Hand-over note after the visit to the school-supplies distributor

They want a two-wheel-drive radio-controlled car as a self-assembly kit for pupils of 12 and up. The present classes build circuits that do nothing, and the teachers want something that drives home. They expect to take 10,000 kits a year.

**Use**
- Smooth indoor floors.
- At least 1.5 m/s on the level, with radio reach of 5 m across a classroom.
- The schools already own two-button 27 MHz transmitters (2B-type code), with forward and reverse only. With those two commands a pupil must still be able to drive straight, get away from a wall and change direction, on an arc of 1.2 m radius or less.
- 4.5 V from AA cells, changed without tools, and four hours of mixed play on a set.

**Size and safety**
- The finished car, with aerial and wires, goes in a shelf compartment 190 mm long, 140 mm wide and 160 mm high.
- No more than 200 g with cells, and at least 4 mm of ground clearance.
- Motor and circuit stay in view, but fingers must not reach running gears. No bare wire end may point at a face.
- A wheel must stay on its axle under a 20 N pull, with the axle held.
- A short circuit must not overheat the wiring.

**Building it**
The classrooms have small screwdrivers, soldering irons and a hand press.

**Our side**
We are a small maker of plastic teaching kits. Our moulding press takes pieces up to 80 mm a side, and there is money for simple tools only, with one side slide at most. Nobody here has time to drill or finish pieces by hand.

**Cost**
Parts and bag must stay under 4 euros, without cells and transmitter.

# The design

**What the brief comes down to**

The car weighs about 170 g, 69 g of it cells. About half rests on the rear wheels, so with a friction of 0.8 they can push with 0.084 × 9.81 × 0.8 = 0.66 N. More drive force only spins them.

The hardest handling is a cell change. The battery box needs about 30 N, and a pupil may apply it with the car on its wheels.

**Decisions**

1. **Steer with the drag of the wheels.** A steering motor needs a third command that the transmitter lacks. Two drive motors need separate control and cost more. A fixed front axle cannot turn. So the front axle is a free 2 mm rod, pivoting in a round hole on the right and sliding in a slot on the left. Going forward, drag holds it at the slot's rear end and the car runs straight. In reverse the left end swings ahead until two shoulders stop it at 7°. The tightest arc is 102 / tan 7° = 830 mm. The pivot hole is 2.5 mm: the tilted rod needs 2.26 mm in a 2 mm plate, so an ordinary 2.2 mm hole would jam.

2. **Lay the battery box across the car.** Three AA cells in a stock holder measure 69 × 48 × 18 mm. Set lengthwise against the gearbox, the box would reach 6 mm past the front axle. Crosswise it ends 15 mm behind it. The right front tyre swings towards the box at lock. With the front 98 mm wide over the wheels it clears by about 2 mm; at the rear's 94 mm only about 0.5 mm would remain, less the axle's play.

3. **Cut the chassis flat.** A moulded chassis 151 mm long does not fit our press. A 2 mm acrylic plate needs no mould, and the two uprights come from the same sheet. Pressing 30 N onto the box bends the 54 mm waist with 723 N·mm, which gives 723 / 36 = 20 MPa against the roughly 70 MPa that acrylic bears. Complete moulded brackets would need two tools, because one side has a slot and the other a hole. Flat uprights on two identical small angles need one.

4. **Gear down twice.** A size 130 motor turns at 8,700 rpm on 3 V. Two stages of 10 : 26 teeth give 6.76 : 1, so 30 mm wheels run at 8,700 / 6.76 / 60 × π × 0.030 = 2.0 m/s unloaded. One stage of that ratio at module 0.5 needs a gear 34 mm across, larger than the wheel.
   - Stall torque at 3 V is 2.9 × 6.76 × 0.8 = 15.7 mN·m at the axle, or 1.05 N at the tread. The tyres slip first.
   - Rolling drag, taken as 5 % of the weight, asks only 0.08 N.
   - Reversing draws up to 2.5 A for a moment. That puts at most 6.6 × 2.6 / 2.5 = 6.9 N on the second mesh. At the worst float 2.1 mm of tooth width still meshes, and with a form factor of 0.25 it sees 6.9 / (2.1 × 0.5 × 0.25) = 26 MPa, against the roughly 45 MPa that moist PA6 bears.

5. **Split the gearbox at axle height.** Motor, gear pin and axle then drop into open seats, and one cover traps them. Closed bearing holes would mean threading shafts through gears inside the box. The lower half hangs through a window in the plate, with its underside 5.85 mm above the floor. One of the motor's flats rests on the tub floor and stops it turning. The cover is open over the motor and closed over the gears.

6. **Hold wheels by grip, and by knurls where there is drive.** The front rod stays plain, so that collars slide on unscored. Hubs and collars have 1.9 mm bores, ±0.045 mm. Screwed hubs would add pieces and a threading step. The rear axle carries knurls for the wheels, and a thicker 2.3 mm knurled seat for its gear. The gear's 2.25 mm bore therefore passes the wheel's knurl without scraping.

7. **Bring the receiver's circuit into view.** One copper side would serve the cost aim, but would put the surface-mount parts and the leads' solder joints underneath, out of sight. So the board has copper on both sides and plated holes, which costs more. The small parts take up 21 × 14 mm on top, between the coil and the lead pads, and the leads are soldered from above. Only the coil's two joints are underneath. A 27 MHz detector feeds a 2B-type decoder and a MOSFET bridge for the motor. The decoder is a small programmed microcontroller, because it must also end a stall. A 0.6 mm spring-steel aerial ends in an eye.

8. **Guard against shorts in the holder.** A resettable fuse in the black lead holds 0.9 A and trips at 1.8 A. Running takes about 0.3 A. A stall takes 1.3 A and need not trip it.

**How the pieces are made**

- Plate and uprights: laser-cut acrylic, with all holes cut in the same pass.
- Angles, gearbox base and cover: moulded ABS with draft. Only the angle needs a slide.
- Hubs: PP. Collars: HDPE. Tyres: TPE, soft enough for their inner groove to strip off the core.
- Pinion and axle gear: moulded acetal. Compound gear: PA6, so that unlike plastics mesh. All are gated at a hub or end face, clear of the teeth.
- Front axle and gear pin: cold-drawn C45 wire, cut, chamfered and nickel-plated. Drive axle: cold-headed C45 with rolled knurls, plated.
- Receiver board: FR4 with copper on both sides and plated holes, etched, its small parts reflowed on top. Aerial: bent wire.
- Bought: motor, battery holder with switch, fuse and leads, capacitor, the board's small parts, coil, solder tag, spacer, tape, screws and nuts.

**Wires**

- Red and black leave the holder's left rear corner through a flared hole, with hot glue behind it to take any pull. They loop over the left rear wheel to the board.
- Yellow and green run from the board to the motor, whose terminals carry a 100 nF suppression capacitor.
- A white lead loops behind the tail to the aerial's tag.

**Order of building**

Each carton for a class also holds two tools that classrooms lack: a 0.75 mm feeler for the collars, and a stepped punch that leaves 1.9 mm of the motor's shaft standing out of the pinion.

1. Screw the uprights to their angles, and these to the plate. Screw on the gearbox base.
2. Press the pinion onto the motor and the gear onto the drive axle. Solder the capacitor.
3. Lower in the motor, roll the compound gear and then the axle into mesh, and screw on the cover.
4. Pass the front axle through the uprights. Press on the collars, each 0.75 mm from its upright on a feeler; the swing uses about 0.4 mm of that.
5. Fit tyres to hubs and press on the wheels.
6. Tape the battery lid against the gearbox base's front edge, which squares it. Fit the cells and snap on the tray.
7. Fit coil and aerial to the board, solder the five leads from above and screw the board to its post.

For service, the tray unsnaps by hand. Two screws open the gearbox once the receiver is lifted aside.

**Check against the brief**

| Target | Verdict |
|---|---|
| 190 × 140 × 160 mm | Met: about 165 × 122 × 144 mm, with wire loop, leaning aerial and steering swing |
| 200 g | Met by estimate: 170 g |
| 4 mm clearance | Met: 5.5 mm, under the gearbox screws |
| 1.5 m/s | About 1.9 m/s calculated at 3 V; to be tested |
| Two commands, 1.2 m arc | 0.83 m by geometry; paired wheels scrub and widen it; to be tested |
| 5 m reach | Estimated 5 to 7 m; to be tested |
| 4.5 V, tool-free cells | Met: 3 × 1.5 = 4.5 V, and the tray pulls off by hand with about 14 N at each end |
| Four hours | 2 Ah / 0.5 A average = 4 h, with no margin, and alkaline cells give nearer 1.5 Ah at that current, or 3 h; a motor that brings the average down to 1.5 / 4 = 0.38 A must be found; to be tested |
| Wheel pull 20 N | Estimated 25 N after creep; to be tested |
| Motor and circuit in view, gears covered | Met: the gears are covered, and motor, coil, small parts and the leads' solder joints are in view |
| No bare wire end | Met: the aerial's tip is an eye |
| Short circuit | Fuse fitted; to be tested |
| 80 mm press, one slide at most, no hand drilling | Met: the largest moulded piece is 60 mm, only the angle has a slide, and holes are cut or moulded with their pieces |
| Classroom tools | Met with two tools that come in the carton: a 0.75 mm feeler for the collars and a stepped punch for the pinion |
| 4 euros | Not costed; served by drag steering, one motor, a stock holder and flat chassis pieces; to be costed with the two-sided board, the stall cut-out and a share of the two tools |
| 10,000 kits a year | Not shown: press hours for 17 moulded pieces a kit, and laser hours for three cut ones, are to be worked out |

**Weak spots I accept**

- The car turns only in reverse, and only one way.
- A collar can slip under a hard sideways pull, which brings the tyre nearer the box.
- Pressing 30 N on the box with the car on its wheels bends the front rod to 9.3 × 31.8 / 0.785 = 377 MPa. It needs cold-drawn wire, which yields above 500 MPa, and the instructions tell the pupil to lift the car and hold the plate from below, under the box.

**A hazard I do not accept**

A stall lasts as long as the button is held. About three minutes is estimated to heat the motor to what ABS bears, and the open can may then burn a finger. So the decoder reads the motor's current across a 0.1 ohm resistor and counts the time above 0.6 A, which is twice the running current and less than half of the stall's 1.3 A. At 5 s it cuts the drive for 20 s, but leaves 2 s for the other direction, so that the car can back away from a wall. Letting go of the button doesn't clear the count. It starts afresh when the motor runs below 0.6 A, which also ends the cut, or when the 20 s are over. A car that backs away freely gets there in about 1.9 / ((0.66 - 0.08) / 0.17) = 0.6 s. A stall then heats the motor for at most 7 s in every 25, or 28 % of the time. On tired cells a stall may stay below 0.6 A, but it then gives at most (0.6 / 1.3)² = 21 % of the heat. Before release the cut-out must be tested, with fresh and with tired cells.

design.py (build123d, millimetres) builds the pieces and their assembly, and ends with product, the parts list, where each made piece names the folder of its shop programs. Its other words: bodies: what moves as one, the first standing still; joins: how the copies of a body hold; joints: a tree, each at 0 in the pose drawn; holds_by: the pair that keeps a setting, or hand, or load; stops: copies that meet at the end of a range; couples: gears, screws, belts and cables; rolls: how it runs on the floor; cables: drawn only; order: each copy with the way it comes from, and how far; show: about six seconds of the product at work; along: threaded on before the wire is fixed; yearly: how many are made in a year; spec: the ratings, loads, sizes and flows of such a product; drives: what moves each axis; tolerances: datums, sizes and fits that matter, by piece. Part 1 of 2:

FILE: design.py
"""Two-wheel-drive radio-controlled kit car. The nose points to -x, the left side to -y."""
import math

from build123d import *


DRAFT, RIB_DRAFT = 1, 0.6
LEAD_IN = 0.3
SLIP = 0.1  # room between mouldings that locate each other

# Axles
ROD_D, ROD_CHAMFER = 2, 0.3
PRESS_BORE, HUB_BORE, COLLAR_BORE, RUN_BORE = 1.95, 1.9, 1.9, 2.15  # on the 2 mm rod
GRIP_BAND = 0.045  # either way on the bores of hubs and collars, which hold on the plain front axle by their grip alone
FRONT_X, REAR_X = -50.5, 51.5
FRONT_WIDTH, REAR_WIDTH = 98, 94
AXLE_INSET = 4  # from a wheel's outer face to the floor of its bore
AXLE_L, DRIVE_AXLE_L = FRONT_WIDTH - 2 * AXLE_INSET, REAR_WIDTH - 2 * AXLE_INSET
SHOULDER_D, SHOULDER_T, GEAR_SEAT_D, GEAR_SEAT_L = 3.6, 0.8, 2.3, 5.5  # on the drive axle
GEAR_BORE = GEAR_SEAT_D - 0.05  # it passes clear over the wheel's knurl, and grips only on its own seat
WHEEL_KNURL_L, GEAR_KNURL_L = 7, 3  # straight
COLLAR_D, COLLAR_L, COLLAR_EDGE = 5.5, 3.5, 0.3
COLLAR_GAP = 0.75  # set on a feeler; the swing takes up 0.4 of it, so the collars never wedge

# Wheels
TYRE_D, WHEEL_W, TYRE_EDGES = 30, 10.5, (1.3, 0.7)
TYRE_STRETCH = 0.3  # on the radius
BEAD_Z, BEAD_H, BEAD_RAMP, BEAD_LAND = 7, 0.6, 1.2, 0.5  # round the rim, in a groove of the tyre
TREAD_ROWS, TREAD_PITCH, TREAD_BLOCKS, TREAD_SLANT = 4, 2.3, 20, 12
GROOVE_W, GROOVE_DEPTH = 0.4, 0.3
LIP_R, BARREL_R, RIM_WALL = 10.7, 13.2, 1
SPOKES, SPOKE_TIP, SPOKE_FACE, SPOKE_BACK, DISH_R = 5, 1.6, 2.7, 4, 4.2
FORK_GAP = [(4.4, 0), (5, 1.1), (7, 2.3), (11, 2.5)]  # half of the opening in a forked spoke
SPOKE_GAP = [(3, 0.5), (5.6, 0.7), (7.6, 1.2), (11, 3.7)]  # half of the opening between two spokes
FORK_BLENDS, SPOKE_BLENDS = (0.8, 2.5, 6), (0.4, 6, 1.5)  # radii at their corners
LUG_D, LUG_R, LUG_DEPTH = 1.3, 3.2, 0.4
BOSS_D, BOSS_END, HUB_RIB_ENDS = 5, 12, (9.5, 6.5)
AXLE_Z = TYRE_D / 2

# Screws
SCREW_D, SCREW_L, SCREW_HEAD, SCREW_HOLE = 2, 8, (3.5, 1.4), 2.2  # GB/T 823 M2x8
FOOT_SCREW_L = 6
NUT_AF, NUT_H = 4, 1.6  # ISO 4032 M2
TAPPING_L = 6
COVER_SCREW_D, BOARD_SCREW_D, PILOT = 2, 2.3, 0.8
BOARD_SCREW_HEAD, BOARD_SCREW_FLANGE = (3.8, 1.4), (5.2, 0.4)

# Chassis
SHEET, PLATE_TOP, PLATE_R = 2, 10.5, 2
NOSE_X, NOSE_W, SHOULDER_X, WAIST_W, HIP_X = -80.5, 43, -60.5, 54, 3
ANGLE_X, ANGLE_Y = -70, 10  # middle of an angle's heel
ANGLE_L, ANGLE_LEG, ANGLE_T, ANGLE_GAUGE, ANGLE_PITCH = 20, 10, 2, 5.5, 5
UPRIGHT_L, UPRIGHT_H, UPRIGHT_R = 34, 10, 1.2
PIVOT_HOLE, STEER_SLOT = 2.5, 8
LOCK_SLOT, SLOT_TAIL_W = 2.5, 1.5  # the slot narrows where the axle's swing ends, and these shoulders are the steering lock
STEER, STEER_LEAN = 7, 0.6  # degrees at which the axle meets the slot's shoulders, and its edge

# Gear train: 10 : 26 and 10 : 26
MODULE, PRESSURE_ANGLE, PINION_TEETH, GEAR_TEETH = 0.5, 20, 10, 26
SHIFT, THINNING, PINION_TIP_D, GEAR_TIP_D = 0.3, 0.03, 6.2, 13.9  # long tips keep the mesh when the play is taken up
CENTRES = MODULE * (PINION_TEETH + GEAR_TEETH) / 2 + 0.1
STAGE = GEAR_TEETH / PINION_TEETH
PINION_W, PINION_Y, PINION_HUB_L = 4.5, 11.6, 1.5
GEAR_Y, GEAR_HUB_D = 11.2, 3.8  # inner end of the compound gear and of the drive axle's shoulder
COMPOUND_STEPS = (0.5, 2.5, 6.2)  # ends of thrust boss, wheel and pinion; the end play has room for the gate's stub
AXLE_GEAR_Y = GEAR_Y + SHOULDER_T
AXLE_GEAR_STEPS = (2.6, 5, 6.8)  # ends of inner hub, wheel and outer hub; the end play has room for the gate's stub
PIN_L, PIN_Y, PIN_SEAT = 9.5, 9.7, 2.05

# Gearbox; its origin is on the base's top face, under the middle of the rear axle
BASE_T, BASE_FRONT, BASE_REAR, BASE_W, BASE_R, BASE_EDGE = 3, -39, 19, 60, 2.5, 0.6
BASE_TOP = PLATE_TOP + BASE_T
SEAT_Z = AXLE_Z - BASE_TOP
PERF_D, PERF_PITCH, PERF_END_PITCH = 1.7, 4, 4.25
PERF_INNER_Y, PERF_OUTER_Y, PERF_INSETS = 25.5, 27.8, (2.2, 4.9)
PERF_RUNS = [(-33.5, 8, PERF_INNER_Y), (5.5, 2, PERF_INNER_Y), (-31.5, 8, PERF_OUTER_Y), (3.5, 3, PERF_OUTER_Y)]  # first x, count, y
BASE_SCREWS = [(x, side * PERF_INNER_Y) for x in (-29.5, 9.5) for side in (-1, 1)]
CASE_FRONT, CASE_REAR, CASE_W, CASE_H, CASE_R, CASE_EDGE, WALL = -29.7, 9, 41, 10, 1.8, 0.7, 1.2
STEP_X, STEP_Y, STEP_H, STEP_EDGE = -8, 5.5, 6, 0.5  # the low corner round the motor
WINDOW_FRONT, WINDOW_LEFT = -27.6, -18.2
RIB_T, PARTITION_Y, SADDLE_Y = 1.4, 10.3, -16.4
PIN_RIB_W, PIN_RIB_Y, PIN_WINDOW = 4.4, 17.8, 1.3
SHAFT_ROOM = 2.8  # round the end of the motor's shaft, half way into the side wall
ARCH_D, ARCH_OUT, CRADLE_L = 6, 1.3, 2
PRY_SLOT = (4, 0.8)
WELLS, WELL_D, WELL_WALL = [(-24.9, 17), (-4.6, -14.3)], 4.1, 1
SCREW_BOSS_D = 4.4
POST_X, POST_Y, POST_D, POST_H = -0.5, 8.3, 6.5, 6.3
TUB_ROOM = 0.4  # round the gear tub in the plate's window

# Motor, size 130; its origin is the middle of the can's front face
MOTOR_D, MOTOR_AF, MOTOR_L, MOTOR_CAP_L, CAN_WALL = 20.1, 15.1, 25, 4.8, 0.6
MOTOR_NOSE, MOTOR_TAIL, TAIL_FLAT = (6.15, 1.7), (10, 2.3), 3.55
SHAFT_OUT, SHAFT_L = 10, 38  # the stock shaft
BLOCK = (8.5, 4, 1.4)  # terminal block
TERMINAL = (2.6, 1.8, 0.3)
ARMATURE_D, ARMATURE_L, ARMATURE_Y, POLE_SLOT, AIR_GAP = 12.6, 13, -9.5, 1.6, 0.35
COMMUTATOR = (3.4, 5)
MOTOR_Y, MOTOR_DROP = 9.5, 0.4
PIN_X = -CENTRES
MOTOR_LEAN = math.degrees(math.asin(MOTOR_DROP / CENTRES))
MOTOR_X, MOTOR_Z = PIN_X - CENTRES * math.cos(math.radians(MOTOR_LEAN)), SEAT_Z - MOTOR_DROP
TUB_FLOOR = MOTOR_Z - MOTOR_AF / 2
TERMINAL_X, TERMINAL_Y = (BLOCK[0] + TERMINAL[0]) / 2, MOTOR_CAP_L / 2 - MOTOR_L
TERMINAL_TOP = MOTOR_AF / 2 + TERMINAL[2]
DISC_D, DISC_T, DISC_Y, LEG_D, SOLDER_D = 5, 2, -11.2, 0.45, 2  # suppression capacitor

# Receiver; its origin is on the underside, at the fixing screw
BOARD_T, BOARD_FRONT, BOARD_REAR, BOARD_LEFT, BOARD_RIGHT, BOARD_CORNER = 1.2, -3.5, 20, -33, 4.2, 1
BOARD_HOLE, BOARD_PITCH = 2.4, (17, -30)
PADS = {"plus": (-1, -24.3), "yellow": (2.2, -24.3), "green": (6, -24.3), "minus": (11.5, -29.8), "aerial": (15, -3.7)}
PAD_HOLE = 1
CHIP_W, CHIP_SPAN, CHIP_H, CHIP_PITCH, CHIP_FOOT = 3.9, 6, 1.5, 1.27, (0.4, 0.2)  # SO packages; all small parts are on top, in view
DECODER_L, DECODER_AT = 8.65, (14.3, -18.5)
HALF_BRIDGE_L, HALF_BRIDGE_SPOTS = 4.9, [(0.5, -18.5), (6.2, -18.5)]
DETECTOR, DETECTOR_AT = (2.9, 1.3, 1), (17.3, -9.8)  # SOT-23
CHIP_PART, CHIP_SPOTS = (1.25, 2, 0.6), [(6.4 + 2.6 * k, y) for y in (-8.2, -11.4) for k in range(-3, 4)]  # size 0805
COIL_AT, COIL_BASE, COIL_FOOT_H, COIL_D, COIL_H, COIL_BORE, COIL_SLUG = (8.6, -1.7), 6.4, 2.8, 4.6, 8, 3, 1
COIL_PIN_D, COIL_PIN_L, COIL_PIN_PITCH, COIL_LOBE_D = 0.7, 2, 4.4, 2
TAG_D, TAG_T, TAG_L, TAG_W = 4.6, 0.3, 6.5, 1.6
SPACER_D, SPACER_L = 4, 2  # holds tag and aerial off the lower copper and the coil's joints
WIRE_D, EYE_R, EYE_ARC, WIRE_BEND_R = 0.6, 1.4, 290, 2
AERIAL_NECK, AERIAL_DROOP, AERIAL_RUN, AERIAL_LEAN, AERIAL_RAKE = 4, 6, 27, 20, 6
AERIAL_L = 125  # the whip ends in a safety eye

# Battery holder for three AA cells (IEC LR6), a bought unit; its origin is the middle of the lid's outer face
BOX_W, BOX_L, BOX_H, BOX_R, BOX_EDGE = 48, 69, 18, 4.5, 2
BOX_X = REAR_X + BASE_FRONT - BOX_W / 2  # the lid is laid against the gearbox base's front edge, which places and squares it
BOX_WALL, BOX_FLOOR, BOX_RIB_T, LID_T, RIM_LEAD = 1.2, 1.4, 1.3, 1.5, 0.5
BAY_PITCH, DIVIDER_H, BOX_RIB_H = 15.2, 5.5, 9
TEE_W, BACK_RIB_PITCH, SIDE_RIB_X, BULKHEAD_Y, BULKHEAD_END = 4.5, 5.6, 21.2, -26.3, 20.3
WIRE_RIB_X, WIRE_RIB = 20.4, (0.7, 46, 2)  # keeps the red lead along the rear wall
CONTACT_Y = (-24.2, 31.3)  # the contacts' faces
HOOK_X, HOOK_W, HOOK_T, HOOK_TIP, HOOK_ROOT, HOOK_CATCH, HOOK_TOP = 12.5, 6, 0.8, 0.4, 0.8, 5.3, 7.3
BARB, BARB_RAMP, BARB_LAND = 0.4, 0.5, 0.2  # a hook bends 0.32, at 1.6 % strain; the tray pulls off with about 14 N at each end
LATCH_WINDOW, NAIL_NOTCH = (6.6, 2.2), (4, 0.8, 0.7)
LID_LIP, LIP_LEAD = (1.2, 44, 2.5), 0.8
KEEPER, KEEPER_PITCH = (3, 1, 1.9), 18.5  # pads on the lid that shut the contacts in
BOX_BOSS_D, BOX_BOSS_HOLE, BOX_BOSS_MOUTH, BOX_BOSS_Y = 4, 1.7, 3, -30
DOWEL_D, DOWEL_H, DOWEL_POINT = 1.4, 2, 0.45
LEAD_HOLE, LEAD_HOLE_X, LEAD_HOLE_Z = 3.3, 17.5, 14
TAPE = (40, 44, 0.5)
CELL_D, CELL_L, CELL_NUB = 14.3, 50.3, (5.1, 1.2)
CELL_Z = (LID_T + BOX_H - BOX_FLOOR) / 2
STRIP_T, CONTACT_H, CONTACT_W, BRIDGE_L, CONTACT_R = 0.3, 11, 13.9, 26.4, 1.5
BRIDGE_NOTCH = (1.35, 3.6)
TOOTH_Y, TOOTH_L, TOOTH_H = 2.6, 1.2, 0.3  # barbs on the contacts' edges
PIP_D, PIP_H, EYELET_D, EYELET_H = 3, 0.6, 3.5, 0.6
SPRING_WIRE = 0.5  # 6.8 long when free, and 6 N as fitted
SPRING_D = EYELET_D + STRIP_T + 2 * SPRING_WIRE - 0.05
SPRING_L = CONTACT_Y[1] - CONTACT_Y[0] - PIP_H - CELL_L
SWITCH_X, SWITCH_Y, SWITCH_BODY, SWITCH_EARS = -11.7, -29.7, (10.6, 5, 5), (19.4, 0.4)
SWITCH_PITCH, SWITCH_HOLE, SWITCH_PIN, SWITCH_TRAVEL = 15, 2, (0.8, 0.4, 2.5), 3
KNOB, KNOB_H, SLIDER = 3, 4.6, (6, 3.8, 2)
PEG_D, PEG_HEAD = 1.85, (3, 0.6)
FUSE_X, FUSE_Z, FUSE_D, FUSE_T, FUSE_PITCH, FUSE_LEG = 10, 12.6, 7.4, 3, 5.1, (0.5, 5)


def mirrored(half):
    return [*half, *[(x, -y) for x, y in reversed(half) if y]]


def middle(a, b):
    return (a + b) / 2


def across(y):
    """The plane at y that looks toward +y; its x is the car's x, and its y points down."""
    return Plane((0, y, 0), x_dir=(1, 0, 0), z_dir=(0, 1, 0))


def drafted(outline, height, draft=DRAFT):
    """A level outline drawn up, or down if the height is negative, and narrowing by its draft."""
    with BuildPart(mode=Mode.PRIVATE) as prism:
        extrude(outline, abs(height), dir=(0, 0, 1), taper=draft)
        if height < 0:
            mirror(about=Plane.XY.offset(outline.faces()[0].center().Z), mode=Mode.REPLACE)
    return prism.part


def guide_rib(outline, height):
    """A drafted rib whose free edge leads the next piece in."""
    with BuildPart(mode=Mode.PRIVATE) as rib:
        add(drafted(outline, height, RIB_DRAFT))
        chamfer(rib.edges().group_by(Axis.Z)[-1 if height > 0 else 0], LEAD_IN)
    return rib.part


# ---------------------------------------------------------------- chassis

def make_chassis_plate():
    with BuildPart() as plate:
        with BuildSketch() as outline:
            Polygon(*mirrored([(NOSE_X, -NOSE_W / 2), (SHOULDER_X, -WAIST_W / 2), (HIP_X, -WAIST_W / 2),
                               (REAR_X + BASE_FRONT, -BASE_W / 2), (REAR_X + BASE_REAR, -BASE_W / 2)]), align=None)
            fillet(outline.vertices(), PLATE_R)
            with Locations((REAR_X + middle(CASE_FRONT, CASE_REAR), 0)):  # window for the gear tub
                RectangleRounded(CASE_REAR - CASE_FRONT + 2 * TUB_ROOM, CASE_W + 2 * TUB_ROOM, PLATE_R, mode=Mode.SUBTRACT)
            with Locations(*FOOT_SCREWS, *[(REAR_X + x, y) for x, y in BASE_SCREWS]):
                Circle(SCREW_HOLE / 2, mode=Mode.SUBTRACT)
        extrude(amount=SHEET)
    return plate.part


def upright(slotted):
    """Lies flat; the origin is on the axle."""
    with BuildPart() as part:
        with BuildSketch():
            with Locations((ANGLE_X - ANGLE_L / 2 - FRONT_X, PLATE_TOP - AXLE_Z)):
                RectangleRounded(UPRIGHT_L, UPRIGHT_H, UPRIGHT_R, align=Align.MIN)
            with Locations(*[(x - FRONT_X, SIDE_SCREW_Z - AXLE_Z) for x in ANGLE_SCREW_X]):
                Circle(SCREW_HOLE / 2, mode=Mode.SUBTRACT)
            if slotted:
                for length, width in ((LOCK_SLOT, PIVOT_HOLE), (STEER_SLOT, SLOT_TAIL_W)):
                    with Locations((-length / 2, 0)):
                        SlotCenterToCenter(length, width, mode=Mode.SUBTRACT)
            else:
                Circle(PIVOT_HOLE / 2, mode=Mode.SUBTRACT)
        extrude(amount=SHEET)
    return part.part


def make_pivot_upright():
    return upright(False)


def make_slotted_upright():
    """Going forward, drag holds the axle at the slot's rear end; in reverse it swings ahead to the shoulders, and the car turns."""
    return upright(True)


def make_angle():
    """The origin is the middle of the heel; the foot points to +y."""
    with BuildPart() as angle:
        with BuildSketch():
            Rectangle(ANGLE_L, ANGLE_LEG, align=(Align.CENTER, Align.MIN))
        extrude(amount=ANGLE_T)
        with BuildSketch(Plane.XY.offset(ANGLE_T)):
            Rectangle(ANGLE_L, 2 * ANGLE_T)
        extrude(amount=ANGLE_LEG - ANGLE_T, taper=RIB_DRAFT)
        split(bisect_by=Plane.XZ, keep=Keep.BOTTOM)
        fillet(angle.edges().filter_by(Axis.X).sort_by_distance((0, ANGLE_T, ANGLE_T))[0], 0.5)
        with Locations((0, ANGLE_GAUGE, ANGLE_T), Plane.XZ.shift_origin((0, 0, ANGLE_GAUGE))):
            with GridLocations(ANGLE_PITCH, 0, 3, 1):
                Hole(SCREW_HOLE / 2, ANGLE_T + 0.1)
    return angle.part


# ---------------------------------------------------------------- axles and wheels

def rod(length):
    with BuildPart() as part:
        Cylinder(ROD_D / 2, length)
        chamfer(part.edges().filter_by(GeomType.CIRCLE), ROD_CHAMFER)
    return part.part


def make_axle():
    """The front axle is a plain rod."""
    return rod(AXLE_L)


def drive_axle_line():
    """(r, z) from the left end, over the gear's shoulder and seat, to the right end."""
    r, end, seat_end = ROD_D / 2, DRIVE_AXLE_L / 2, AXLE_GEAR_Y + GEAR_SEAT_L
    tip = [(r, end - ROD_CHAMFER), (r - ROD_CHAMFER, end), (0, end)]
    return [*[(x, -z) for x, z in reversed(tip)], (r, GEAR_Y), (SHOULDER_D / 2, GEAR_Y), (SHOULDER_D / 2, AXLE_GEAR_Y),
            (GEAR_SEAT_D / 2, AXLE_GEAR_Y), (GEAR_SEAT_D / 2, seat_end), (r, seat_end + 2 * LEAD_IN), *tip]


def make_drive_axle():
    with BuildPart() as axle:
        with BuildSketch(Plane.XZ):
            Polygon(*drive_axle_line(), align=None)
        revolve(axis=Axis.Z)
    return axle.part


def make_gear_pin():
    return rod(PIN_L)


def rims(part, d):
    """The circular edges of that diameter about the z axis, from the lowest up."""
    return [e for e in part.edges().filter_by(GeomType.CIRCLE).sort_by(Axis.Z) if abs(e.radius - d / 2) < 1e-4 and math.hypot(e.arc_center.X, e.arc_center.Y) < 1e-4]


def make_collar():
    with BuildPart() as collar:
        with BuildSketch():
            Circle(COLLAR_D / 2)
        extrude(amount=COLLAR_L / 2, taper=DRAFT)
        fillet(collar.edges().group_by(Axis.Z)[-1], COLLAR_EDGE)
        mirror(about=Plane.XY)
        Hole(COLLAR_BORE / 2)
        chamfer(rims(collar, COLLAR_BORE), LEAD_IN)
    return collar.part


def rim_line(less=0):
    """The rim's outside as (r, z), from the lip to the inner edge. The tyre rides up the bead's ramp and drops behind its square back."""
    lean, crest, ramp = math.tan(math.radians(DRAFT)), BARREL_R + BEAD_H, BEAD_Z - BEAD_LAND - BEAD_RAMP
    seat = BARREL_R - lean * (ramp - SPOKE_FACE)
    line = [(LIP_R, 0), (LIP_R + lean * SPOKE_FACE, SPOKE_FACE), (seat - 0.5, SPOKE_FACE), (seat, SPOKE_FACE + 0.5), (BARREL_R, ramp),
            (crest - lean * BEAD_LAND, BEAD_Z - BEAD_LAND), (crest, BEAD_Z), (BARREL_R, BEAD_Z), (BARREL_R - lean * (WHEEL_W - BEAD_Z), WHEEL_W)]
    return [(r - less, z) for r, z in line]


def make_hub():
    """The outer face lies on z = 0."""
    lean = math.tan(math.radians(DRAFT))
    with BuildPart() as hub:
        with BuildSketch(Plane.XY.offset(SPOKE_TIP)):
            Circle(LIP_R - RIM_WALL / 2)
            for gap, blends, start in ((FORK_GAP, FORK_BLENDS, 0), (SPOKE_GAP, SPOKE_BLENDS, 180 / SPOKES)):
                with PolarLocations(0, SPOKES, start):
                    add(spoke_opening(gap, blends), mode=Mode.SUBTRACT)
        extrude(amount=SPOKE_BACK - SPOKE_TIP)
        with Locations((0, 0, middle(SPOKE_TIP, SPOKE_FACE))):  # the spokes are dished
            Cone(LIP_R, DISH_R, SPOKE_FACE - SPOKE_TIP, mode=Mode.SUBTRACT)
        with BuildSketch(Plane.XZ):
            Polygon(*rim_line(), (BARREL_R - RIM_WALL, WHEEL_W), (BARREL_R - RIM_WALL - lean * (WHEEL_W - SPOKE_BACK), SPOKE_BACK),
                    (LIP_R - RIM_WALL, SPOKE_BACK), (LIP_R - RIM_WALL + lean * SPOKE_BACK, 0), align=None)
        revolve(axis=Axis.Z)
        with BuildSketch(Plane.XY.offset(SPOKE_BACK)):
            with PolarLocations(middle(BOSS_D / 4, BARREL_R - RIM_WALL / 2), SPOKES):
                Rectangle(BARREL_R - RIM_WALL / 2 - BOSS_D / 4, RIM_WALL)
        ribs = extrude(amount=HUB_RIB_ENDS[0] - SPOKE_BACK, taper=RIB_DRAFT, mode=Mode.PRIVATE)
        with BuildSketch(Plane.XZ):
            Polygon((0, 0), (BARREL_R, 0), (BARREL_R, HUB_RIB_ENDS[1]), (0, HUB_RIB_ENDS[0]), align=None)
        add(ribs & revolve(axis=Axis.Z, mode=Mode.PRIVATE))
        with BuildSketch(Plane.XY.offset(SPOKE_BACK)):
            Circle(BOSS_D / 2)
        extrude(amount=BOSS_END - SPOKE_BACK, taper=DRAFT)
        with Locations((0, 0, BOSS_END)):
            CounterSinkHole(HUB_BORE / 2, HUB_BORE / 2 + LEAD_IN, BOSS_END - AXLE_INSET, 90)
        with BuildSketch(Plane.XY.offset(SPOKE_FACE)):
            with PolarLocations(LUG_R, SPOKES):
                Circle(LUG_D / 2)
        extrude(amount=LUG_DEPTH, mode=Mode.SUBTRACT)
    return hub.part


def spoke_opening(half, blends):
    with BuildSketch(mode=Mode.PRIVATE) as opening:
        Polygon(*reversed(mirrored(half)), align=None)
        for corner, radius in zip(half, blends):
            fillet([v for v in opening.vertices() if math.dist((v.X, abs(v.Y)), corner) < 1e-4], radius)
    return opening.sketch


def make_tyre():
    r = TYRE_D / 2
    grooves = [WHEEL_W / 2 + (k - TREAD_ROWS / 2) * TREAD_PITCH for k in range(1, TREAD_ROWS)]
    with BuildPart() as tyre:
        with BuildSketch(Plane.XZ) as section:
            Polygon(*reversed(rim_line(TYRE_STRETCH)), (r, 0), (r, WHEEL_W), align=None)
            for k, edge in enumerate(TYRE_EDGES):
                fillet(section.vertices().sort_by_distance((r, k * WHEEL_W))[0], edge)
            with Locations(*[(r, z) for z in grooves]):
                Rectangle(2 * GROOVE_DEPTH, GROOVE_W, mode=Mode.SUBTRACT)
        revolve(axis=Axis.Z)
        for row, (a, b) in enumerate(zip([0, *grooves], [*grooves, WHEEL_W])):
            with PolarLocations(r, TREAD_BLOCKS, (row + 0.5) * 180 / TREAD_BLOCKS):
                with Locations((0, 0, middle(a, b))):
                    Box(2 * GROOVE_DEPTH - 0.1, GROOVE_W, b - a, rotation=(TREAD_SLANT * (1 if row < TREAD_ROWS / 2 else -1), 0, 0), mode=Mode.SUBTRACT)
    return tyre.part


# ---------------------------------------------------------------- gears

def gear_outline(teeth):
    """Involute teeth, the first on +x; the pinions are shifted out and the wheels in."""
    shift = SHIFT if teeth == PINION_TEETH else -SHIFT
    alpha, pitch = math.radians(PRESSURE_ANGLE), MODULE * teeth / 2
    base, root = pitch * math.cos(alpha), pitch + (shift - 1.25) * MODULE
    tip = (PINION_TIP_D if teeth == PINION_TEETH else GEAR_TIP_D) / 2
    thick = MODULE * (math.pi / 2 + 2 * shift * math.tan(alpha)) - THINNING

    def flank(r, k, side):
        a = math.acos(min(base / r, 1))
        turn = 2 * math.pi * k / teeth + side * (thick / (2 * pitch) + math.tan(alpha) - alpha - math.tan(a) + a)
        return r * math.cos(turn), r * math.sin(turn)

    radii = (base, base + 0.4 * (tip - base), tip)
    with BuildSketch(mode=Mode.PRIVATE) as outline:
        with BuildLine(mode=Mode.PRIVATE) as tooth:
            for side in (-1, 1):
                Line(flank(root, 0, side), flank(base, 0, side))
                ThreePointArc(*[flank(r, 0, side) for r in radii])
            ThreePointArc(flank(tip, 0, -1), flank(tip, 0, 0), flank(tip, 0, 1))
            ThreePointArc(flank(root, 0, 1), flank(root, 0.5, 0), flank(root, 1, -1))
        make_face([edge.rotate(Axis.Z, 360 * k / teeth) for k in range(teeth) for edge in tooth.edges()])
    return outline.sketch


def make_pinion():
    """It is pressed on with a stepped punch, which stops on the shaft's end. The gate is on the hub's end, which runs free."""
    with BuildPart() as pinion:
        extrude(gear_outline(PINION_TEETH), PINION_W, dir=(0, 0, 1))
        add(drafted(discs(GEAR_HUB_D, PINION_W, (0, 0)), PINION_HUB_L, RIB_DRAFT))
        Hole(PRESS_BORE / 2)
        chamfer(rims(pinion, PRESS_BORE)[0], LEAD_IN)
    return pinion.part


def make_compound_gear():
    boss, wheel, end = COMPOUND_STEPS
    with BuildPart() as gear:
        Cylinder(GEAR_HUB_D / 2, boss, align=(Align.CENTER, Align.CENTER, Align.MIN))
        extrude(Plane.XY.offset(boss) * gear_outline(GEAR_TEETH), wheel - boss, dir=(0, 0, 1))
        extrude(Plane.XY.offset(wheel) * gear_outline(PINION_TEETH), end - wheel, dir=(0, 0, 1))
        Hole(RUN_BORE / 2)
        chamfer(rims(gear, RUN_BORE)[0], LEAD_IN)
    return gear.part


def make_axle_gear():
    """It is pressed up to the axle's shoulder; the two run between the partition and the side wall, and so locate the rear axle."""
    hub, wheel, end = AXLE_GEAR_STEPS
    with BuildPart() as gear:
        extrude(Plane.XY.offset(hub) * gear_outline(GEAR_TEETH), wheel - hub, dir=(0, 0, 1))
        for z, length in ((hub, -hub), (wheel, end - wheel)):
            add(drafted(discs(GEAR_HUB_D, z, (0, 0)), length, RIB_DRAFT))
        Hole(GEAR_BORE / 2)
        chamfer(rims(gear, GEAR_BORE)[0], LEAD_IN)
    return gear.part


# ---------------------------------------------------------------- gearbox

def case_outline(z, inset=0):
    with BuildSketch(Plane.XY.offset(z), mode=Mode.PRIVATE) as outline:
        with Locations((middle(CASE_FRONT, CASE_REAR), 0)):
            RectangleRounded(CASE_REAR - CASE_FRONT - 2 * inset, CASE_W - 2 * inset, CASE_R - inset)
    return outline.sketch


def patch(x0, x1, y0, y1, z):
    """A level rectangle, for a rib or a pocket."""
    with BuildSketch(Plane.XY.offset(z), mode=Mode.PRIVATE) as outline:
        with Locations((middle(x0, x1), middle(y0, y1))):
            Rectangle(abs(x1 - x0), abs(y1 - y0))
    return outline.sketch


def discs(d, z, *centres):
    """Level circles, for bosses or wells."""
    with BuildSketch(Plane.XY.offset(z), mode=Mode.PRIVATE) as outline:
        with Locations(*centres):
            Circle(d / 2)
    return outline.sketch


def seat(x, z, d, y, opens, lead=LEAD_IN):
    """A U-shaped shaft seat in the plane at y, open upward (1) or downward (-1); its mouth flares where the ribs of base and cover meet."""
    with BuildSketch(across(y), mode=Mode.PRIVATE) as outline:
        with Locations((x, -z - opens * ROD_D)):
            SlotCenterToCenter(2 * ROD_D, d, rotation=90)
        if lead:
            with Locations((x, -SEAT_Z)):
                half = [(d / 2 - lead, 2 * lead), (d / 2 + lead, 0), (d / 2 + lead, -2 * ROD_D)]
                Polygon(*reversed(half), *[(-u, v) for u, v in half], align=None, rotation=90 - 90 * opens)
    return outline.sketch


def perforations():
    sides = [(x + k * PERF_PITCH, side * y) for x, count, y in PERF_RUNS for k in range(count) for side in (-1, 1)]
    ends = [(x, (k - (count - 1) / 2) * PERF_END_PITCH) for inset, count in zip(PERF_INSETS, (14, 13))
            for x in (BASE_FRONT + inset, BASE_REAR - inset) for k in range(count)]
    spots = sides + [p for p in ends if min(math.dist(p, q) for q in sides) > PERF_D]
    return [p for p in spots if p not in BASE_SCREWS]


def screw_boss_outline(z, d):
    """Round at the rear screw; the front one runs into the side wall."""
    (x, y), rear = WELLS
    with BuildSketch(Plane.XY.offset(z), mode=Mode.PRIVATE) as outline:
        with Locations((x, y), rear):
            Circle(d / 2)
        with Locations((x, y)):
            Rectangle(d, CASE_W / 2 - WALL / 2 - y, align=(Align.CENTER, Align.MIN))
    return outline.sketch


def make_gearbox_base():
    front, rear, side = CASE_FRONT + WALL / 2, CASE_REAR - WALL / 2, CASE_W / 2 - WALL / 2
    with BuildPart() as base:
        with BuildSketch(Plane.XY.offset(-BASE_T)):
            with Locations((middle(BASE_FRONT, BASE_REAR), 0)):
                RectangleRounded(BASE_REAR - BASE_FRONT, BASE_W, BASE_R)
        extrude(amount=BASE_T, taper=DRAFT)
        fillet(base.edges().group_by(Axis.Z)[-1], BASE_EDGE)
        # tub for the lower halves of motor and gears, with its ribs and bosses
        add(drafted(case_outline(-BASE_T), TUB_FLOOR - WALL + BASE_T))
        fillet(base.edges().group_by(Axis.Z)[0], WALL)
        add(drafted(case_outline(0, WALL), TUB_FLOOR), mode=Mode.SUBTRACT)
        for outline in (patch(front, rear, PARTITION_Y - RIB_T / 2, PARTITION_Y + RIB_T / 2, TUB_FLOOR),
                        patch(front, WELLS[1][0], SADDLE_Y - RIB_T / 2, SADDLE_Y + RIB_T / 2, TUB_FLOOR),
                        patch(PIN_X - PIN_RIB_W / 2, PIN_X + PIN_RIB_W / 2, PIN_RIB_Y, side, TUB_FLOOR)):
            add(guide_rib(outline, SEAT_Z - TUB_FLOOR))
        add(drafted(screw_boss_outline(TUB_FLOOR, SCREW_BOSS_D), SEAT_Z - TUB_FLOOR, RIB_DRAFT))
        extrude(case_outline(0) - case_outline(0, WALL + 2 * SLIP), SEAT_Z, mode=Mode.SUBTRACT)  # the ribs locate the cover
        for way in (-1, 1):  # cradles under the axle
            add(guide_rib(patch(-ARCH_D / 2, ARCH_D / 2, way * (CASE_W / 2 + SLIP), way * (CASE_W / 2 + CRADLE_L), 0), SEAT_Z))
        extrude(seat(0, SEAT_Z, RUN_BORE, 0, 1), BASE_W / 2, both=True, mode=Mode.SUBTRACT)
        extrude(seat(PIN_X, SEAT_Z, PIN_SEAT, MOTOR_Y - 1, 1), side - MOTOR_Y + 1, mode=Mode.SUBTRACT)
        for (d, _), y in ((MOTOR_NOSE, PARTITION_Y), (MOTOR_TAIL, SADDLE_Y)):
            extrude(seat(MOTOR_X, MOTOR_Z, d + SLIP, y, 1), RIB_T, both=True, mode=Mode.SUBTRACT)
        extrude(seat(MOTOR_X, MOTOR_Z, SHAFT_ROOM, side, 1, 0), -WALL, mode=Mode.SUBTRACT)
        with Locations(*[(x, y, SEAT_Z) for x, y in WELLS]):
            CounterSinkHole(PILOT * COVER_SCREW_D / 2, COVER_SCREW_D / 2 + SLIP, TAPPING_L, 90)
        with BuildSketch():
            with Locations(*perforations()):
                Circle(PERF_D / 2)
            with Locations(*BASE_SCREWS):
                Circle(SCREW_HOLE / 2)
        extrude(amount=-BASE_T, mode=Mode.SUBTRACT)
    return base.part


def cover_room():
    with BuildPart(mode=Mode.PRIVATE) as room:
        extrude(case_outline(0, WALL), CASE_H - WALL, taper=DRAFT)
        add(drafted(patch(BASE_FRONT, STEP_X + WALL, -BASE_W, STEP_Y + WALL, CASE_H), STEP_H - WALL - CASE_H), mode=Mode.SUBTRACT)
    return room.part


def on_outside(edge):
    """An edge of the cover's low corner that lies on its front or left wall."""
    return edge.center().X < CASE_FRONT + CASE_R or edge.center().Y < CASE_R - CASE_W / 2


def make_gearbox_cover():
    roof, side = CASE_H - WALL, CASE_W / 2 - WALL / 2
    front, rear = CASE_FRONT + WALL / 2, CASE_REAR - WALL / 2
    with BuildPart() as cover:
        extrude(case_outline(0), CASE_H, taper=DRAFT)
        fillet(cover.edges().group_by(Axis.Z)[-1], CASE_EDGE)
        add(drafted(patch(BASE_FRONT, STEP_X, -BASE_W, STEP_Y, CASE_H), STEP_H - CASE_H), mode=Mode.SUBTRACT)
        fillet(cover.faces().filter_by(Axis.Z).sort_by(Axis.Z)[1].edges().filter_by(on_outside), STEP_EDGE)
        add(cover_room(), mode=Mode.SUBTRACT)
        chamfer(cover.faces().sort_by(Axis.Z)[0].inner_wires()[0].edges(), LEAD_IN)
        # upper halves of the partition and the pin's seat, and the screw wells
        for outline in (patch(front, rear, PARTITION_Y - RIB_T / 2, PARTITION_Y + RIB_T / 2, roof),
                        patch(PIN_X - PIN_RIB_W / 2, PIN_X + PIN_RIB_W / 2, PIN_RIB_Y, side, roof)):
            add(guide_rib(outline, SEAT_Z - roof))
        for outline in (screw_boss_outline(roof, WELL_D + 2 * WELL_WALL), patch(front, WELLS[0][0], WELLS[0][1] - WELL_D / 2, side, roof)):
            add(drafted(outline, SEAT_Z - roof, RIB_DRAFT))
        add(drafted(discs(WELL_D, CASE_H, *WELLS), SEAT_Z + WALL - CASE_H, RIB_DRAFT), mode=Mode.SUBTRACT)
        with Locations(*WELLS):
            Hole(SCREW_HOLE / 2, CASE_H)
        add(drafted(patch(WINDOW_FRONT, STEP_X, WINDOW_LEFT, STEP_Y, CASE_H), STEP_H - WALL - CASE_H), mode=Mode.SUBTRACT)
        with BuildSketch(across(STEP_Y - SLIP)):  # the can passes under the roof
            with Locations((MOTOR_X, -MOTOR_Z)):
                Circle(MOTOR_D / 2 + SLIP)
            with Locations((MOTOR_X, -roof)):
                Rectangle(2 * MOTOR_D, roof - STEP_H + WALL, align=(Align.CENTER, Align.MIN), mode=Mode.INTERSECT)
        extrude(amount=WALL + 2 * SLIP, mode=Mode.SUBTRACT)
        for way in (-1, 1):  # arches over the axle
            with BuildSketch(across(way * side)):
                with Locations((0, -SEAT_Z)):
                    Circle(ARCH_D / 2)
                    Rectangle(ARCH_D, ARCH_D, align=(Align.CENTER, Align.MAX), mode=Mode.INTERSECT)
            extrude(amount=way * (WALL / 2 + ARCH_OUT))
            with Locations((MOTOR_X, way * side, 0)):
                Box(PRY_SLOT[0], 2 * WALL, 2 * PRY_SLOT[1], mode=Mode.SUBTRACT)
        extrude(seat(0, SEAT_Z, RUN_BORE, 0, -1), BASE_W / 2, both=True, mode=Mode.SUBTRACT)
        extrude(seat(PIN_X, SEAT_Z, PIN_SEAT, MOTOR_Y, -1), CASE_W / 2 - WALL - MOTOR_Y, mode=Mode.SUBTRACT)
        extrude(seat(PIN_X, SEAT_Z, PIN_WINDOW, side, -1, 0), WALL, both=True, mode=Mode.SUBTRACT)
        extrude(seat(MOTOR_X, MOTOR_Z, MOTOR_NOSE[0] + SLIP, PARTITION_Y, -1), RIB_T, both=True, mode=Mode.SUBTRACT)
        extrude(seat(MOTOR_X, MOTOR_Z, SHAFT_ROOM, side, -1, 0), -WALL, mode=Mode.SUBTRACT)
        add(drafted(discs(POST_D, CASE_H, (POST_X, POST_Y), (POST_X, -POST_Y)), POST_H))  # posts for the receiver
        with Locations(*[(POST_X, y, CASE_H + POST_H) for y in (POST_Y, -POST_Y)]):
            CounterSinkHole(PILOT * BOARD_SCREW_D / 2, BOARD_SCREW_D / 2 + SLIP, POST_H, 90)
    return cover.part


# ---------------------------------------------------------------- motor and its capacitor (bought)

def can_outline(y, inset=0):
    with BuildSketch(across(y), mode=Mode.PRIVATE) as outline:
        Circle(MOTOR_D / 2 - inset)
        Rectangle(2 * MOTOR_D, MOTOR_AF - 2 * inset, mode=Mode.INTERSECT)
        fillet(outline.vertices(), 1.5 - inset)
    return outline.sketch


def make_motor_can():
    length = MOTOR_L - MOTOR_CAP_L
    with BuildPart() as can:
        extrude(can_outline(0), -length)
        fillet(can.edges().group_by(Axis.Y)[-1], CAN_WALL)
        extrude(can_outline(-CAN_WALL, CAN_WALL), -length, mode=Mode.SUBTRACT)
        with BuildSketch(across(ARMATURE_Y)):  # two ferrite magnets
            Circle(MOTOR_D / 2 - CAN_WALL / 2)
            Rectangle(2 * MOTOR_D, ARMATURE_D - 2, mode=Mode.INTERSECT)
            Circle(ARMATURE_D / 2 + AIR_GAP, mode=Mode.SUBTRACT)
        extrude(amount=ARMATURE_L / 2, both=True)
        with BuildSketch(across(0)):
            Circle(MOTOR_NOSE[0] / 2)
        extrude(amount=MOTOR_NOSE[1])
        with Locations(across(0)):
            Hole(PIN_SEAT / 2, MOTOR_L)
    return can.part


def make_motor_cap():
    with BuildPart() as cap:
        extrude(can_outline(-MOTOR_L), MOTOR_CAP_L)
        extrude(can_outline(WALL - MOTOR_L, WALL), MOTOR_CAP_L, mode=Mode.SUBTRACT)
        with BuildSketch(across(-MOTOR_L)):
            Circle(MOTOR_TAIL[0] / 2)
            with Locations((0, TAIL_FLAT)):
                Rectangle(MOTOR_D, MOTOR_D, align=(Align.CENTER, Align.MIN), mode=Mode.SUBTRACT)
        extrude(amount=-MOTOR_TAIL[1])
        with Locations((0, TERMINAL_Y, MOTOR_AF / 2)):
            Box(BLOCK[0], BLOCK[1], 2 * BLOCK[2] - WALL)
        with Locations((0, TERMINAL_Y, MOTOR_AF / 2)):
            Box(*BLOCK, align=(Align.CENTER, Align.CENTER, Align.MIN))
        fillet(cap.edges().group_by(Axis.Z)[-1].filter_by(Axis.Y), 0.8)
        with Locations(across(-MOTOR_L)):
            Hole(PIN_SEAT / 2, MOTOR_CAP_L)
    return cap.part


def make_motor_terminal():
    with BuildPart() as terminal:
        with BuildSketch():
            RectangleRounded(*TERMINAL[:2], 0.5)
        extrude(amount=TERMINAL[2])
    return terminal.part


def make_motor_rotor():
    with BuildPart() as rotor:
        with BuildSketch(across(SHAFT_OUT)):
            Circle(ROD_D / 2)
        extrude(amount=-SHAFT_L)
        chamfer(rotor.edges().filter_by(GeomType.CIRCLE), 0.2)
        with BuildSketch(across(ARMATURE_Y)):  # three wound poles
            Circle(ARMATURE_D / 2)
            with PolarLocations(ARMATURE_D / 2, 3):
                Rectangle(ARMATURE_D / 2, POLE_SLOT, mode=Mode.SUBTRACT)
        extrude(amount=ARMATURE_L / 2, both=True)
        with BuildSketch(across(WALL + 2 * SLIP - MOTOR_L)):
            Circle(COMMUTATOR[0] / 2)
        extrude(amount=COMMUTATOR[1])
        with BuildSketch(across(ARMATURE_Y)):  # thrust sleeve
            Circle(COMMUTATOR[0] / 2)
        extrude(amount=-ARMATURE_Y - CAN_WALL - 2 * SLIP)
    return rotor.part


def make_capacitor():
    with BuildPart() as disc:
        Cylinder(DISC_D / 2, DISC_T)
        fillet(disc.edges().filter_by(GeomType.CIRCLE), 0.45 * DISC_T)
    return disc.part


def make_capacitor_leg():
    """From the disc's rim along x, down into its bead of solder on the terminal."""
    with BuildPart() as leg:
        with BuildLine():
            path = FilletPolyline((0, 0, 0), (LEG_L / 4, 0, 0), (LEG_L / 2, 0, -LEG_DROP), (LEG_L, 0, -LEG_DROP), radius=1)
        with BuildSketch(Plane.YZ):
            Circle(LEG_D / 2)
        sweep(path=path)
        with Locations((LEG_L - SOLDER_D / 4, 0, -LEG_DROP - LEG_D / 2)):
            Sphere(SOLDER_D / 2, arc_size1=0, rotation=(0, 0, 90), align=None)
    return leg.part


# ---------------------------------------------------------------- receiver and aerial

def board_corners():
    return [(BOARD_FRONT + BOARD_CORNER, BOARD_LEFT), (BOARD_REAR, BOARD_LEFT), (BOARD_REAR, BOARD_RIGHT), (BOARD_FRONT, BOARD_RIGHT), (BOARD_FRONT, BOARD_LEFT + BOARD_CORNER)]


def make_receiver_board():
    """Copper on both sides and plated holes, so that the leads are soldered from above."""
    with BuildPart() as board:
        with BuildSketch():
            Polygon(*board_corners(), align=None)
            with Locations(*BOARD_HOLES):
                Circle(BOARD_HOLE / 2, mode=Mode.SUBTRACT)
            with Locations(*PADS.values(), *COIL_PINS):
                Circle(PAD_HOLE / 2, mode=Mode.SUBTRACT)
        extrude(amount=BOARD_T)
    return board.part


def chip(length, legs):
    """An SO package that stands on z = 0."""
    up = (Align.CENTER, Align.CENTER, Align.MIN)
    with BuildPart() as part:
        Box(length, CHIP_W, CHIP_H, align=up)
        with GridLocations(CHIP_PITCH, 0, legs // 2, 1):
            Box(CHIP_FOOT[0], CHIP_SPAN - 1, CHIP_H / 2, align=up)
            Box(CHIP_FOOT[0], CHIP_SPAN, CHIP_FOOT[1], align=up)
    return part.part


def make_decoder():
    return chip(DECODER_L, 14)


def make_half_bridge():
    return chip(HALF_BRIDGE_L, 8)


def make_detector():
    up = (Align.CENTER, Align.CENTER, Align.MIN)
    with BuildPart() as detector:
        Box(*DETECTOR, align=up)
        with Locations((0, 0.9, 0), (-0.95, -0.9, 0), (0.95, -0.9, 0)):
            Box(0.4, 0.6, DETECTOR[2] / 2, align=up)
    return detector.part


def make_chip_part():
    with BuildPart() as part:
        Box(*CHIP_PART, align=(Align.CENTER, Align.CENTER, Align.MIN))
    return part.part


def make_tuning_coil():
    with BuildPart() as coil:
        with BuildSketch():
            Rectangle(COIL_PIN_PITCH, COIL_PIN_PITCH - 1)
            with GridLocations(COIL_PIN_PITCH, 0, 2, 1):
                SlotOverall(COIL_BASE, COIL_LOBE_D, rotation=90)
            SlotOverall(COIL_BASE, COIL_LOBE_D / 2, rotation=90)
        extrude(amount=COIL_FOOT_H)
        Cylinder(COIL_D / 2, COIL_H, align=(Align.CENTER, Align.CENTER, Align.MIN))
        with Locations((0, 0, middle(COIL_FOOT_H, COIL_H) - 0.5)):  # the winding, under wax
            Cylinder(COIL_D / 2 + 0.25, COIL_H / 3)
        fillet(coil.edges().group_by(Axis.Z)[-1], 0.4)
        with Locations((0, 0, COIL_H)):
            Hole(COIL_BORE / 2, COIL_SLUG)
            with Locations((0, 0, -COIL_SLUG)):
                Box(COIL_BORE - 0.6, 0.6, 1, mode=Mode.SUBTRACT)
        with BuildSketch():
            with GridLocations(COIL_PIN_PITCH, 0, 2, 1):
                Circle(COIL_PIN_D / 2)
        extrude(amount=-COIL_PIN_L)
    return coil.part


def make_spacer():
    with BuildPart() as spacer:
        Cylinder(SPACER_D / 2, SPACER_L, align=(Align.CENTER, Align.CENTER, Align.MIN))
        Hole(SCREW_HOLE / 2)
    return spacer.part


def make_solder_tag():
    with BuildPart() as tag:
        with BuildSketch():
            Circle(TAG_D / 2)
            Rectangle(TAG_L, TAG_W, align=(Align.MIN, Align.CENTER))
            Circle(SCREW_HOLE / 2, mode=Mode.SUBTRACT)
        extrude(amount=TAG_T)
    return tag.part


def make_aerial():
    """The eye lies round the origin; the wire runs to -y under the board, then rises."""
    with BuildPart() as aerial:
        with BuildLine() as path:
            eye = CenterArc((0, 0), EYE_R, 180 - EYE_ARC, EYE_ARC)
            last = Line(eye @ 1, eye @ 1 + (eye % 1) * AERIAL_NECK)
            toward = Vector(1, 0, 0)
            for turn, radius, angle, length in AERIAL_BENDS:
                toward = toward.rotate(Axis((0, 0, 0), last % 1), turn)
                centre, hinge = last @ 1 + toward * radius, Axis((0, 0, 0), (last % 1).cross(toward))
                last = ThreePointArc(*[centre - toward.rotate(hinge, angle * k / 2) * radius for k in range(3)])
                toward = toward.rotate(hinge, angle)
                if length:
                    last = Line(last @ 1, last @ 1 + (last % 1) * length)
        with BuildSketch(Plane(eye @ 0, z_dir=eye % 0)):
            Circle(WIRE_D / 2)
        sweep(path=path.wire())
    return aerial.part


# ---------------------------------------------------------------- battery holder (bought)

def box_outline(z, inset=0):
    with BuildSketch(Plane.XY.offset(z), mode=Mode.PRIVATE) as outline:
        RectangleRounded(BOX_W - 2 * inset, BOX_L - 2 * inset, BOX_R - inset)
    return outline.sketch


def make_battery_tray():
    """It stands on its lid, with its floor and the switch on top."""
    floor, half = BOX_H - BOX_FLOOR, BOX_RIB_T / 2
    wall_x, wall_y = BOX_W / 2 - BOX_WALL + 2 * SLIP, BOX_L / 2 - BOX_WALL + 2 * SLIP
    with BuildPart() as tray:
        extrude(box_outline(LID_T), BOX_H - LID_T, taper=DRAFT)
        fillet(tray.edges().group_by(Axis.Z)[-1], BOX_EDGE)
        extrude(box_outline(LID_T, BOX_WALL), floor - LID_T, taper=DRAFT, mode=Mode.SUBTRACT)
        fillet(tray.faces().filter_by(Axis.Z).sort_by(Axis.Z)[1].edges(), half)
        chamfer(tray.faces().sort_by(Axis.Z)[0].inner_wires()[0].edges(), RIM_LEAD)
        for x in (-BAY_PITCH / 2, BAY_PITCH / 2):
            extrude(patch(x - half, x + half, BULKHEAD_Y, wall_y, floor), -DIVIDER_H)
        with Locations((WIRE_RIB_X, 0, floor)):
            Box(*WIRE_RIB, align=(Align.CENTER, Align.CENTER, Align.MAX))
        ribs, stops = [patch(-wall_x, BULKHEAD_END, BULKHEAD_Y - half, BULKHEAD_Y + half, floor)], []
        for way, face, back in ((1, CONTACT_Y[0], BULKHEAD_Y), (-1, CONTACT_Y[1], wall_y)):  # parallel ribs guide the contacts, and keep a reversed cell off its pip
            far = face + way * BOX_RIB_T
            ribs += [patch(x - TEE_W / 2, x + TEE_W / 2, face, far, floor) for x in (-BAY_PITCH / 2, BAY_PITCH / 2)]
            ribs += [patch(-way * SIDE_RIB_X, -way * wall_x, face, far, floor),
                     patch(-way * (BAY_PITCH + CONTACT_W / 2), -way * wall_x, face - way * STRIP_T, far, floor)]
            for x in [bay * BAY_PITCH + k * BACK_RIB_PITCH / 2 for bay in (-1, 0, 1) for k in (-1, 1)]:
                ribs += [patch(x - half, x + half, face - way * STRIP_T, back, floor)]
                stops += [patch(x - half, x + half, far, back, floor)]
        for outlines, height in ((ribs, BOX_RIB_H), (stops, floor - CELL_Z - CONTACT_H / 2)):
            add([extrude(outline, -height, mode=Mode.PRIVATE) for outline in outlines])
        add([place * make() for place, make in CONTACTS], mode=Mode.SUBTRACT)  # their barbs bed in the ribs
        add(drafted(discs(BOX_BOSS_D, floor, (0, BOX_BOSS_Y)), LID_T + SLIP - floor, RIB_DRAFT))  # boss for the lid's dowel
        extrude(patch(-half, half, -wall_y, BULKHEAD_Y, floor), -BOX_RIB_H + 1)
        with Locations(Plane((0, BOX_BOSS_Y, LID_T + SLIP), z_dir=(0, 0, -1))):
            CounterSinkHole(BOX_BOSS_HOLE / 2, BOX_BOSS_MOUTH / 2, BOX_RIB_H, 90)
        with Locations((SWITCH_X, SWITCH_Y, BOX_H)):
            Box(KNOB + SWITCH_TRAVEL + 4 * SLIP, KNOB + 4 * SLIP, 2 * BOX_FLOOR, mode=Mode.SUBTRACT)
        for d, z, height in ((PEG_D, floor, SWITCH_EARS[1]), (PEG_HEAD[0], floor - SWITCH_EARS[1], PEG_HEAD[1])):  # two pegs are staked over the switch's ears
            extrude(discs(d, z, *[(SWITCH_X + k * SWITCH_PITCH / 2, SWITCH_Y) for k in (-1, 1)]), -height)
        for way in (-1, 1):
            with BuildSketch(across(way * (BOX_L / 2 - 1.5 * BOX_WALL))):
                with Locations((-HOOK_X, -HOOK_CATCH), (HOOK_X, -HOOK_CATCH)):
                    Rectangle(*LATCH_WINDOW, align=(Align.CENTER, Align.MAX))
            extrude(amount=way * 2 * BOX_WALL, mode=Mode.SUBTRACT)
        with Locations(Plane((LEAD_HOLE_X, -BOX_L / 2, LEAD_HOLE_Z), z_dir=(0, -1, 0))):  # its flared mouth spares the leads
            CounterSinkHole(LEAD_HOLE / 2, LEAD_HOLE / 2 + 2 * LEAD_IN, 2 * BOX_WALL, 90)
    return tray.part

def make_battery_lid():
    """Hooks, lips and dowel are pointed, so that the tray finds its seat from 1 mm aside."""
    root, start = BOX_L / 2 - BOX_WALL - 2 * SLIP, HOOK_CATCH - SLIP
    face, back = root + SLIP / 2, root - HOOK_T
    hook = [(root, HOOK_ROOT), (face, start), (face + BARB, start + BARB_RAMP), (face + BARB, start + BARB_RAMP + BARB_LAND),
            (back + HOOK_TIP, HOOK_TOP), (back, HOOK_TOP), (back, HOOK_ROOT)]
    with BuildPart() as lid:
        add(drafted(box_outline(LID_T), -LID_T))
        fillet(lid.edges().group_by(Axis.Z)[0], 0.6)
        with Locations((0, -BOX_L / 2, LID_T)):
            Box(NAIL_NOTCH[0], 2 * NAIL_NOTCH[1], 2 * NAIL_NOTCH[2], mode=Mode.SUBTRACT)
        with Locations((0, 0, LID_T)):
            with GridLocations(BOX_W - 2 * (BOX_WALL + 1.5 * SLIP) - LID_LIP[0], 0, 2, 1):
                Box(*LID_LIP, align=(Align.CENTER, Align.CENTER, Align.MIN))
            lip_edges = lid.edges().group_by(Axis.Z)[-1].sort_by(Axis.X)
            chamfer([lip_edges[0], lip_edges[-1]], LIP_LEAD)
            with Locations((0, CONTACT_Y[0] - STRIP_T / 2), (0, CONTACT_Y[1] + STRIP_T / 2)):
                with GridLocations(KEEPER_PITCH, 0, 3, 1):
                    Box(*KEEPER, align=(Align.CENTER, Align.CENTER, Align.MIN))
            with Locations((0, BOX_BOSS_Y)):
                Cylinder(DOWEL_D / 2, DOWEL_H, align=(Align.CENTER, Align.CENTER, Align.MIN))
            chamfer(lid.edges(Select.LAST).sort_by(Axis.Z)[-1], DOWEL_POINT)
        for way in (-1, 1):
            for x in (-HOOK_X, HOOK_X):
                x0, x1 = x - LATCH_WINDOW[0] / 2, x + LATCH_WINDOW[0] / 2
                extrude(patch(x0, x1, way * root, way * BOX_L, 0), LID_T, mode=Mode.SUBTRACT)  # notch under the barb
                extrude(patch(x0, x1, way * (back - HOOK_T), way * root, HOOK_ROOT), LID_T, mode=Mode.SUBTRACT)  # a sunk root lengthens the hook
                with BuildSketch(Plane.YZ.offset(x)):
                    Polygon(*[(way * y, z) for y, z in hook][::way], align=None)
                extrude(amount=HOOK_W / 2, both=True)
                fillet(lid.edges().filter_by(Axis.X).sort_by_distance((x, way * back, HOOK_ROOT))[0], HOOK_T / 2)
    return lid.part


def contact(length, pip=None, eyelet=None):
    """A plate on z = 0 with a pip for a cell's plus and an eyelet for a spring, each at its x. Barbs on its edges keep it in the tray."""
    bridge = length == BRIDGE_L
    with BuildPart() as plate:
        with BuildSketch():
            RectangleRounded(length, CONTACT_H, CONTACT_R)
            if bridge:  # a notch straddles the divider
                with GridLocations(0, CONTACT_H, 1, 2):
                    RectangleRounded(BRIDGE_NOTCH[0], 2 * BRIDGE_NOTCH[1], STRIP_T, mode=Mode.SUBTRACT)
            edge, bite = (BRIDGE_NOTCH[0] / 2, -TOOTH_H) if bridge else (length / 2, TOOTH_H)
            tooth = [(edge, TOOTH_Y), (edge + bite, TOOTH_Y), (edge, TOOTH_Y + TOOTH_L)]
            Polygon(*tooth[::-1 if bridge else 1], align=None)
            mirror(about=Plane.XZ)
            mirror(about=Plane.YZ)
        extrude(amount=STRIP_T)
        if pip is not None:
            for z, mode in ((STRIP_T, Mode.ADD), (0, Mode.SUBTRACT)):
                with Locations((pip, 0, z)):
                    Cone(PIP_D / 2 + PIP_H, PIP_D / 2, PIP_H, align=(Align.CENTER, Align.CENTER, Align.MIN), mode=mode)
        if eyelet is not None:
            with Locations((eyelet, 0, STRIP_T)):
                Cylinder((EYELET_D + STRIP_T) / 2, EYELET_H, align=(Align.CENTER, Align.CENTER, Align.MIN))
                Hole(EYELET_D / 2, 2 * EYELET_H)
    return plate.part


def make_bridge_contact():
    return contact(BRIDGE_L, -BAY_PITCH / 2, BAY_PITCH / 2)


def make_plus_contact():
    return contact(CONTACT_W, pip=0)


def make_minus_contact():
    return contact(CONTACT_W, eyelet=0)


def make_cell_spring():
    with BuildPart() as spring:
        with BuildSketch():
            Circle(SPRING_D / 2)
            Circle(SPRING_D / 2 - SPRING_WIRE, mode=Mode.SUBTRACT)
        extrude(amount=SPRING_L)
    return spring.part


def make_cell():  # the user fits the cells
    with BuildPart() as cell:
        Cylinder(CELL_D / 2, CELL_L - CELL_NUB[1], align=(Align.CENTER, Align.CENTER, Align.MIN))
        fillet(cell.edges().filter_by(GeomType.CIRCLE), 0.5)
        Cylinder(CELL_NUB[0] / 2, CELL_L, align=(Align.CENTER, Align.CENTER, Align.MIN))
    return cell.part


def make_switch_body():
    """The ears' upper face lies on z = 0."""
    down = (Align.CENTER, Align.CENTER, Align.MAX)
    with BuildPart() as body:
        with BuildSketch():
            SlotOverall(SWITCH_EARS[0], SWITCH_BODY[1])
            with GridLocations(SWITCH_PITCH, 0, 2, 1):
                Circle(SWITCH_HOLE / 2, mode=Mode.SUBTRACT)
        extrude(amount=-SWITCH_EARS[1])
        Box(*SWITCH_BODY, align=down)
        with Locations((0, 0, -SWITCH_EARS[1])):
            Box(SLIDER[0] + SWITCH_TRAVEL, SLIDER[1] + SLIP, SLIDER[2] + SLIP, align=down, mode=Mode.SUBTRACT)
        Box(KNOB + SWITCH_TRAVEL, KNOB + SLIP, SWITCH_EARS[1], align=down, mode=Mode.SUBTRACT)
        with Locations((0, 0, -SWITCH_BODY[2])):
            with GridLocations(SWITCH_TRAVEL, 0, 3, 1):
                Box(*SWITCH_PIN, align=down)
    return body.part


def make_switch_knob():
    with BuildPart() as knob:
        with Locations((0, 0, -SWITCH_EARS[1] - SLIP / 2)):
            Box(*SLIDER, align=(Align.CENTER, Align.CENTER, Align.MAX))
            Box(KNOB, KNOB, KNOB_H + SWITCH_EARS[1], align=(Align.CENTER, Align.CENTER, Align.MIN))
        fillet(knob.edges().group_by(Axis.Z)[-1], 0.3)
    return knob.part


def make_fuse():
    """A disc on z = 0; its legs point to +y."""
    with BuildPart() as fuse:
        Cylinder(FUSE_D / 2, FUSE_T, align=(Align.CENTER, Align.CENTER, Align.MIN))
        fillet(fuse.edges().filter_by(GeomType.CIRCLE), FUSE_T / 3)
        with BuildSketch(across(0)):
            with Locations((-FUSE_PITCH / 2, -FUSE_T / 2), (FUSE_PITCH / 2, -FUSE_T / 2)):
                Circle(FUSE_LEG[0] / 2)
        extrude(amount=FUSE_LEG[1])
    return fuse.part


def make_tape():
    with BuildPart() as tape:
        with BuildSketch():
            RectangleRounded(*TAPE[:2], PLATE_R)
        extrude(amount=TAPE[2])
    return tape.part


# ---------------------------------------------------------------- screws (bought)

def pan_screw(d, length, head_d, head_h, point, flange=None):
    with BuildPart() as screw:
        with BuildSketch(Plane.XZ) as section:
            Polygon((0, -length), (d / 2 - point[0], -length), (d / 2, point[1] - length), (d / 2, 0), (head_d / 2, 0), (head_d / 2, head_h), (0, head_h), align=None)
            fillet(section.vertices().sort_by_distance((head_d / 2, head_h))[0], 0.65 * head_h)
        revolve(axis=Axis.Z)
        if flange:
            Cylinder(flange[0] / 2, flange[1], align=(Align.CENTER, Align.CENTER, Align.MIN))
        with BuildSketch(Plane.XY.offset(head_h)):
            for turn in (0, 90):
                Rectangle(0.55 * head_d, 0.14 * head_d, rotation=turn)
        extrude(amount=-0.6 * head_h, mode=Mode.SUBTRACT)
    return screw.part


def make_screw(length=SCREW_L):
    return pan_screw(SCREW_D, length, *SCREW_HEAD, (0.25, 0.25))
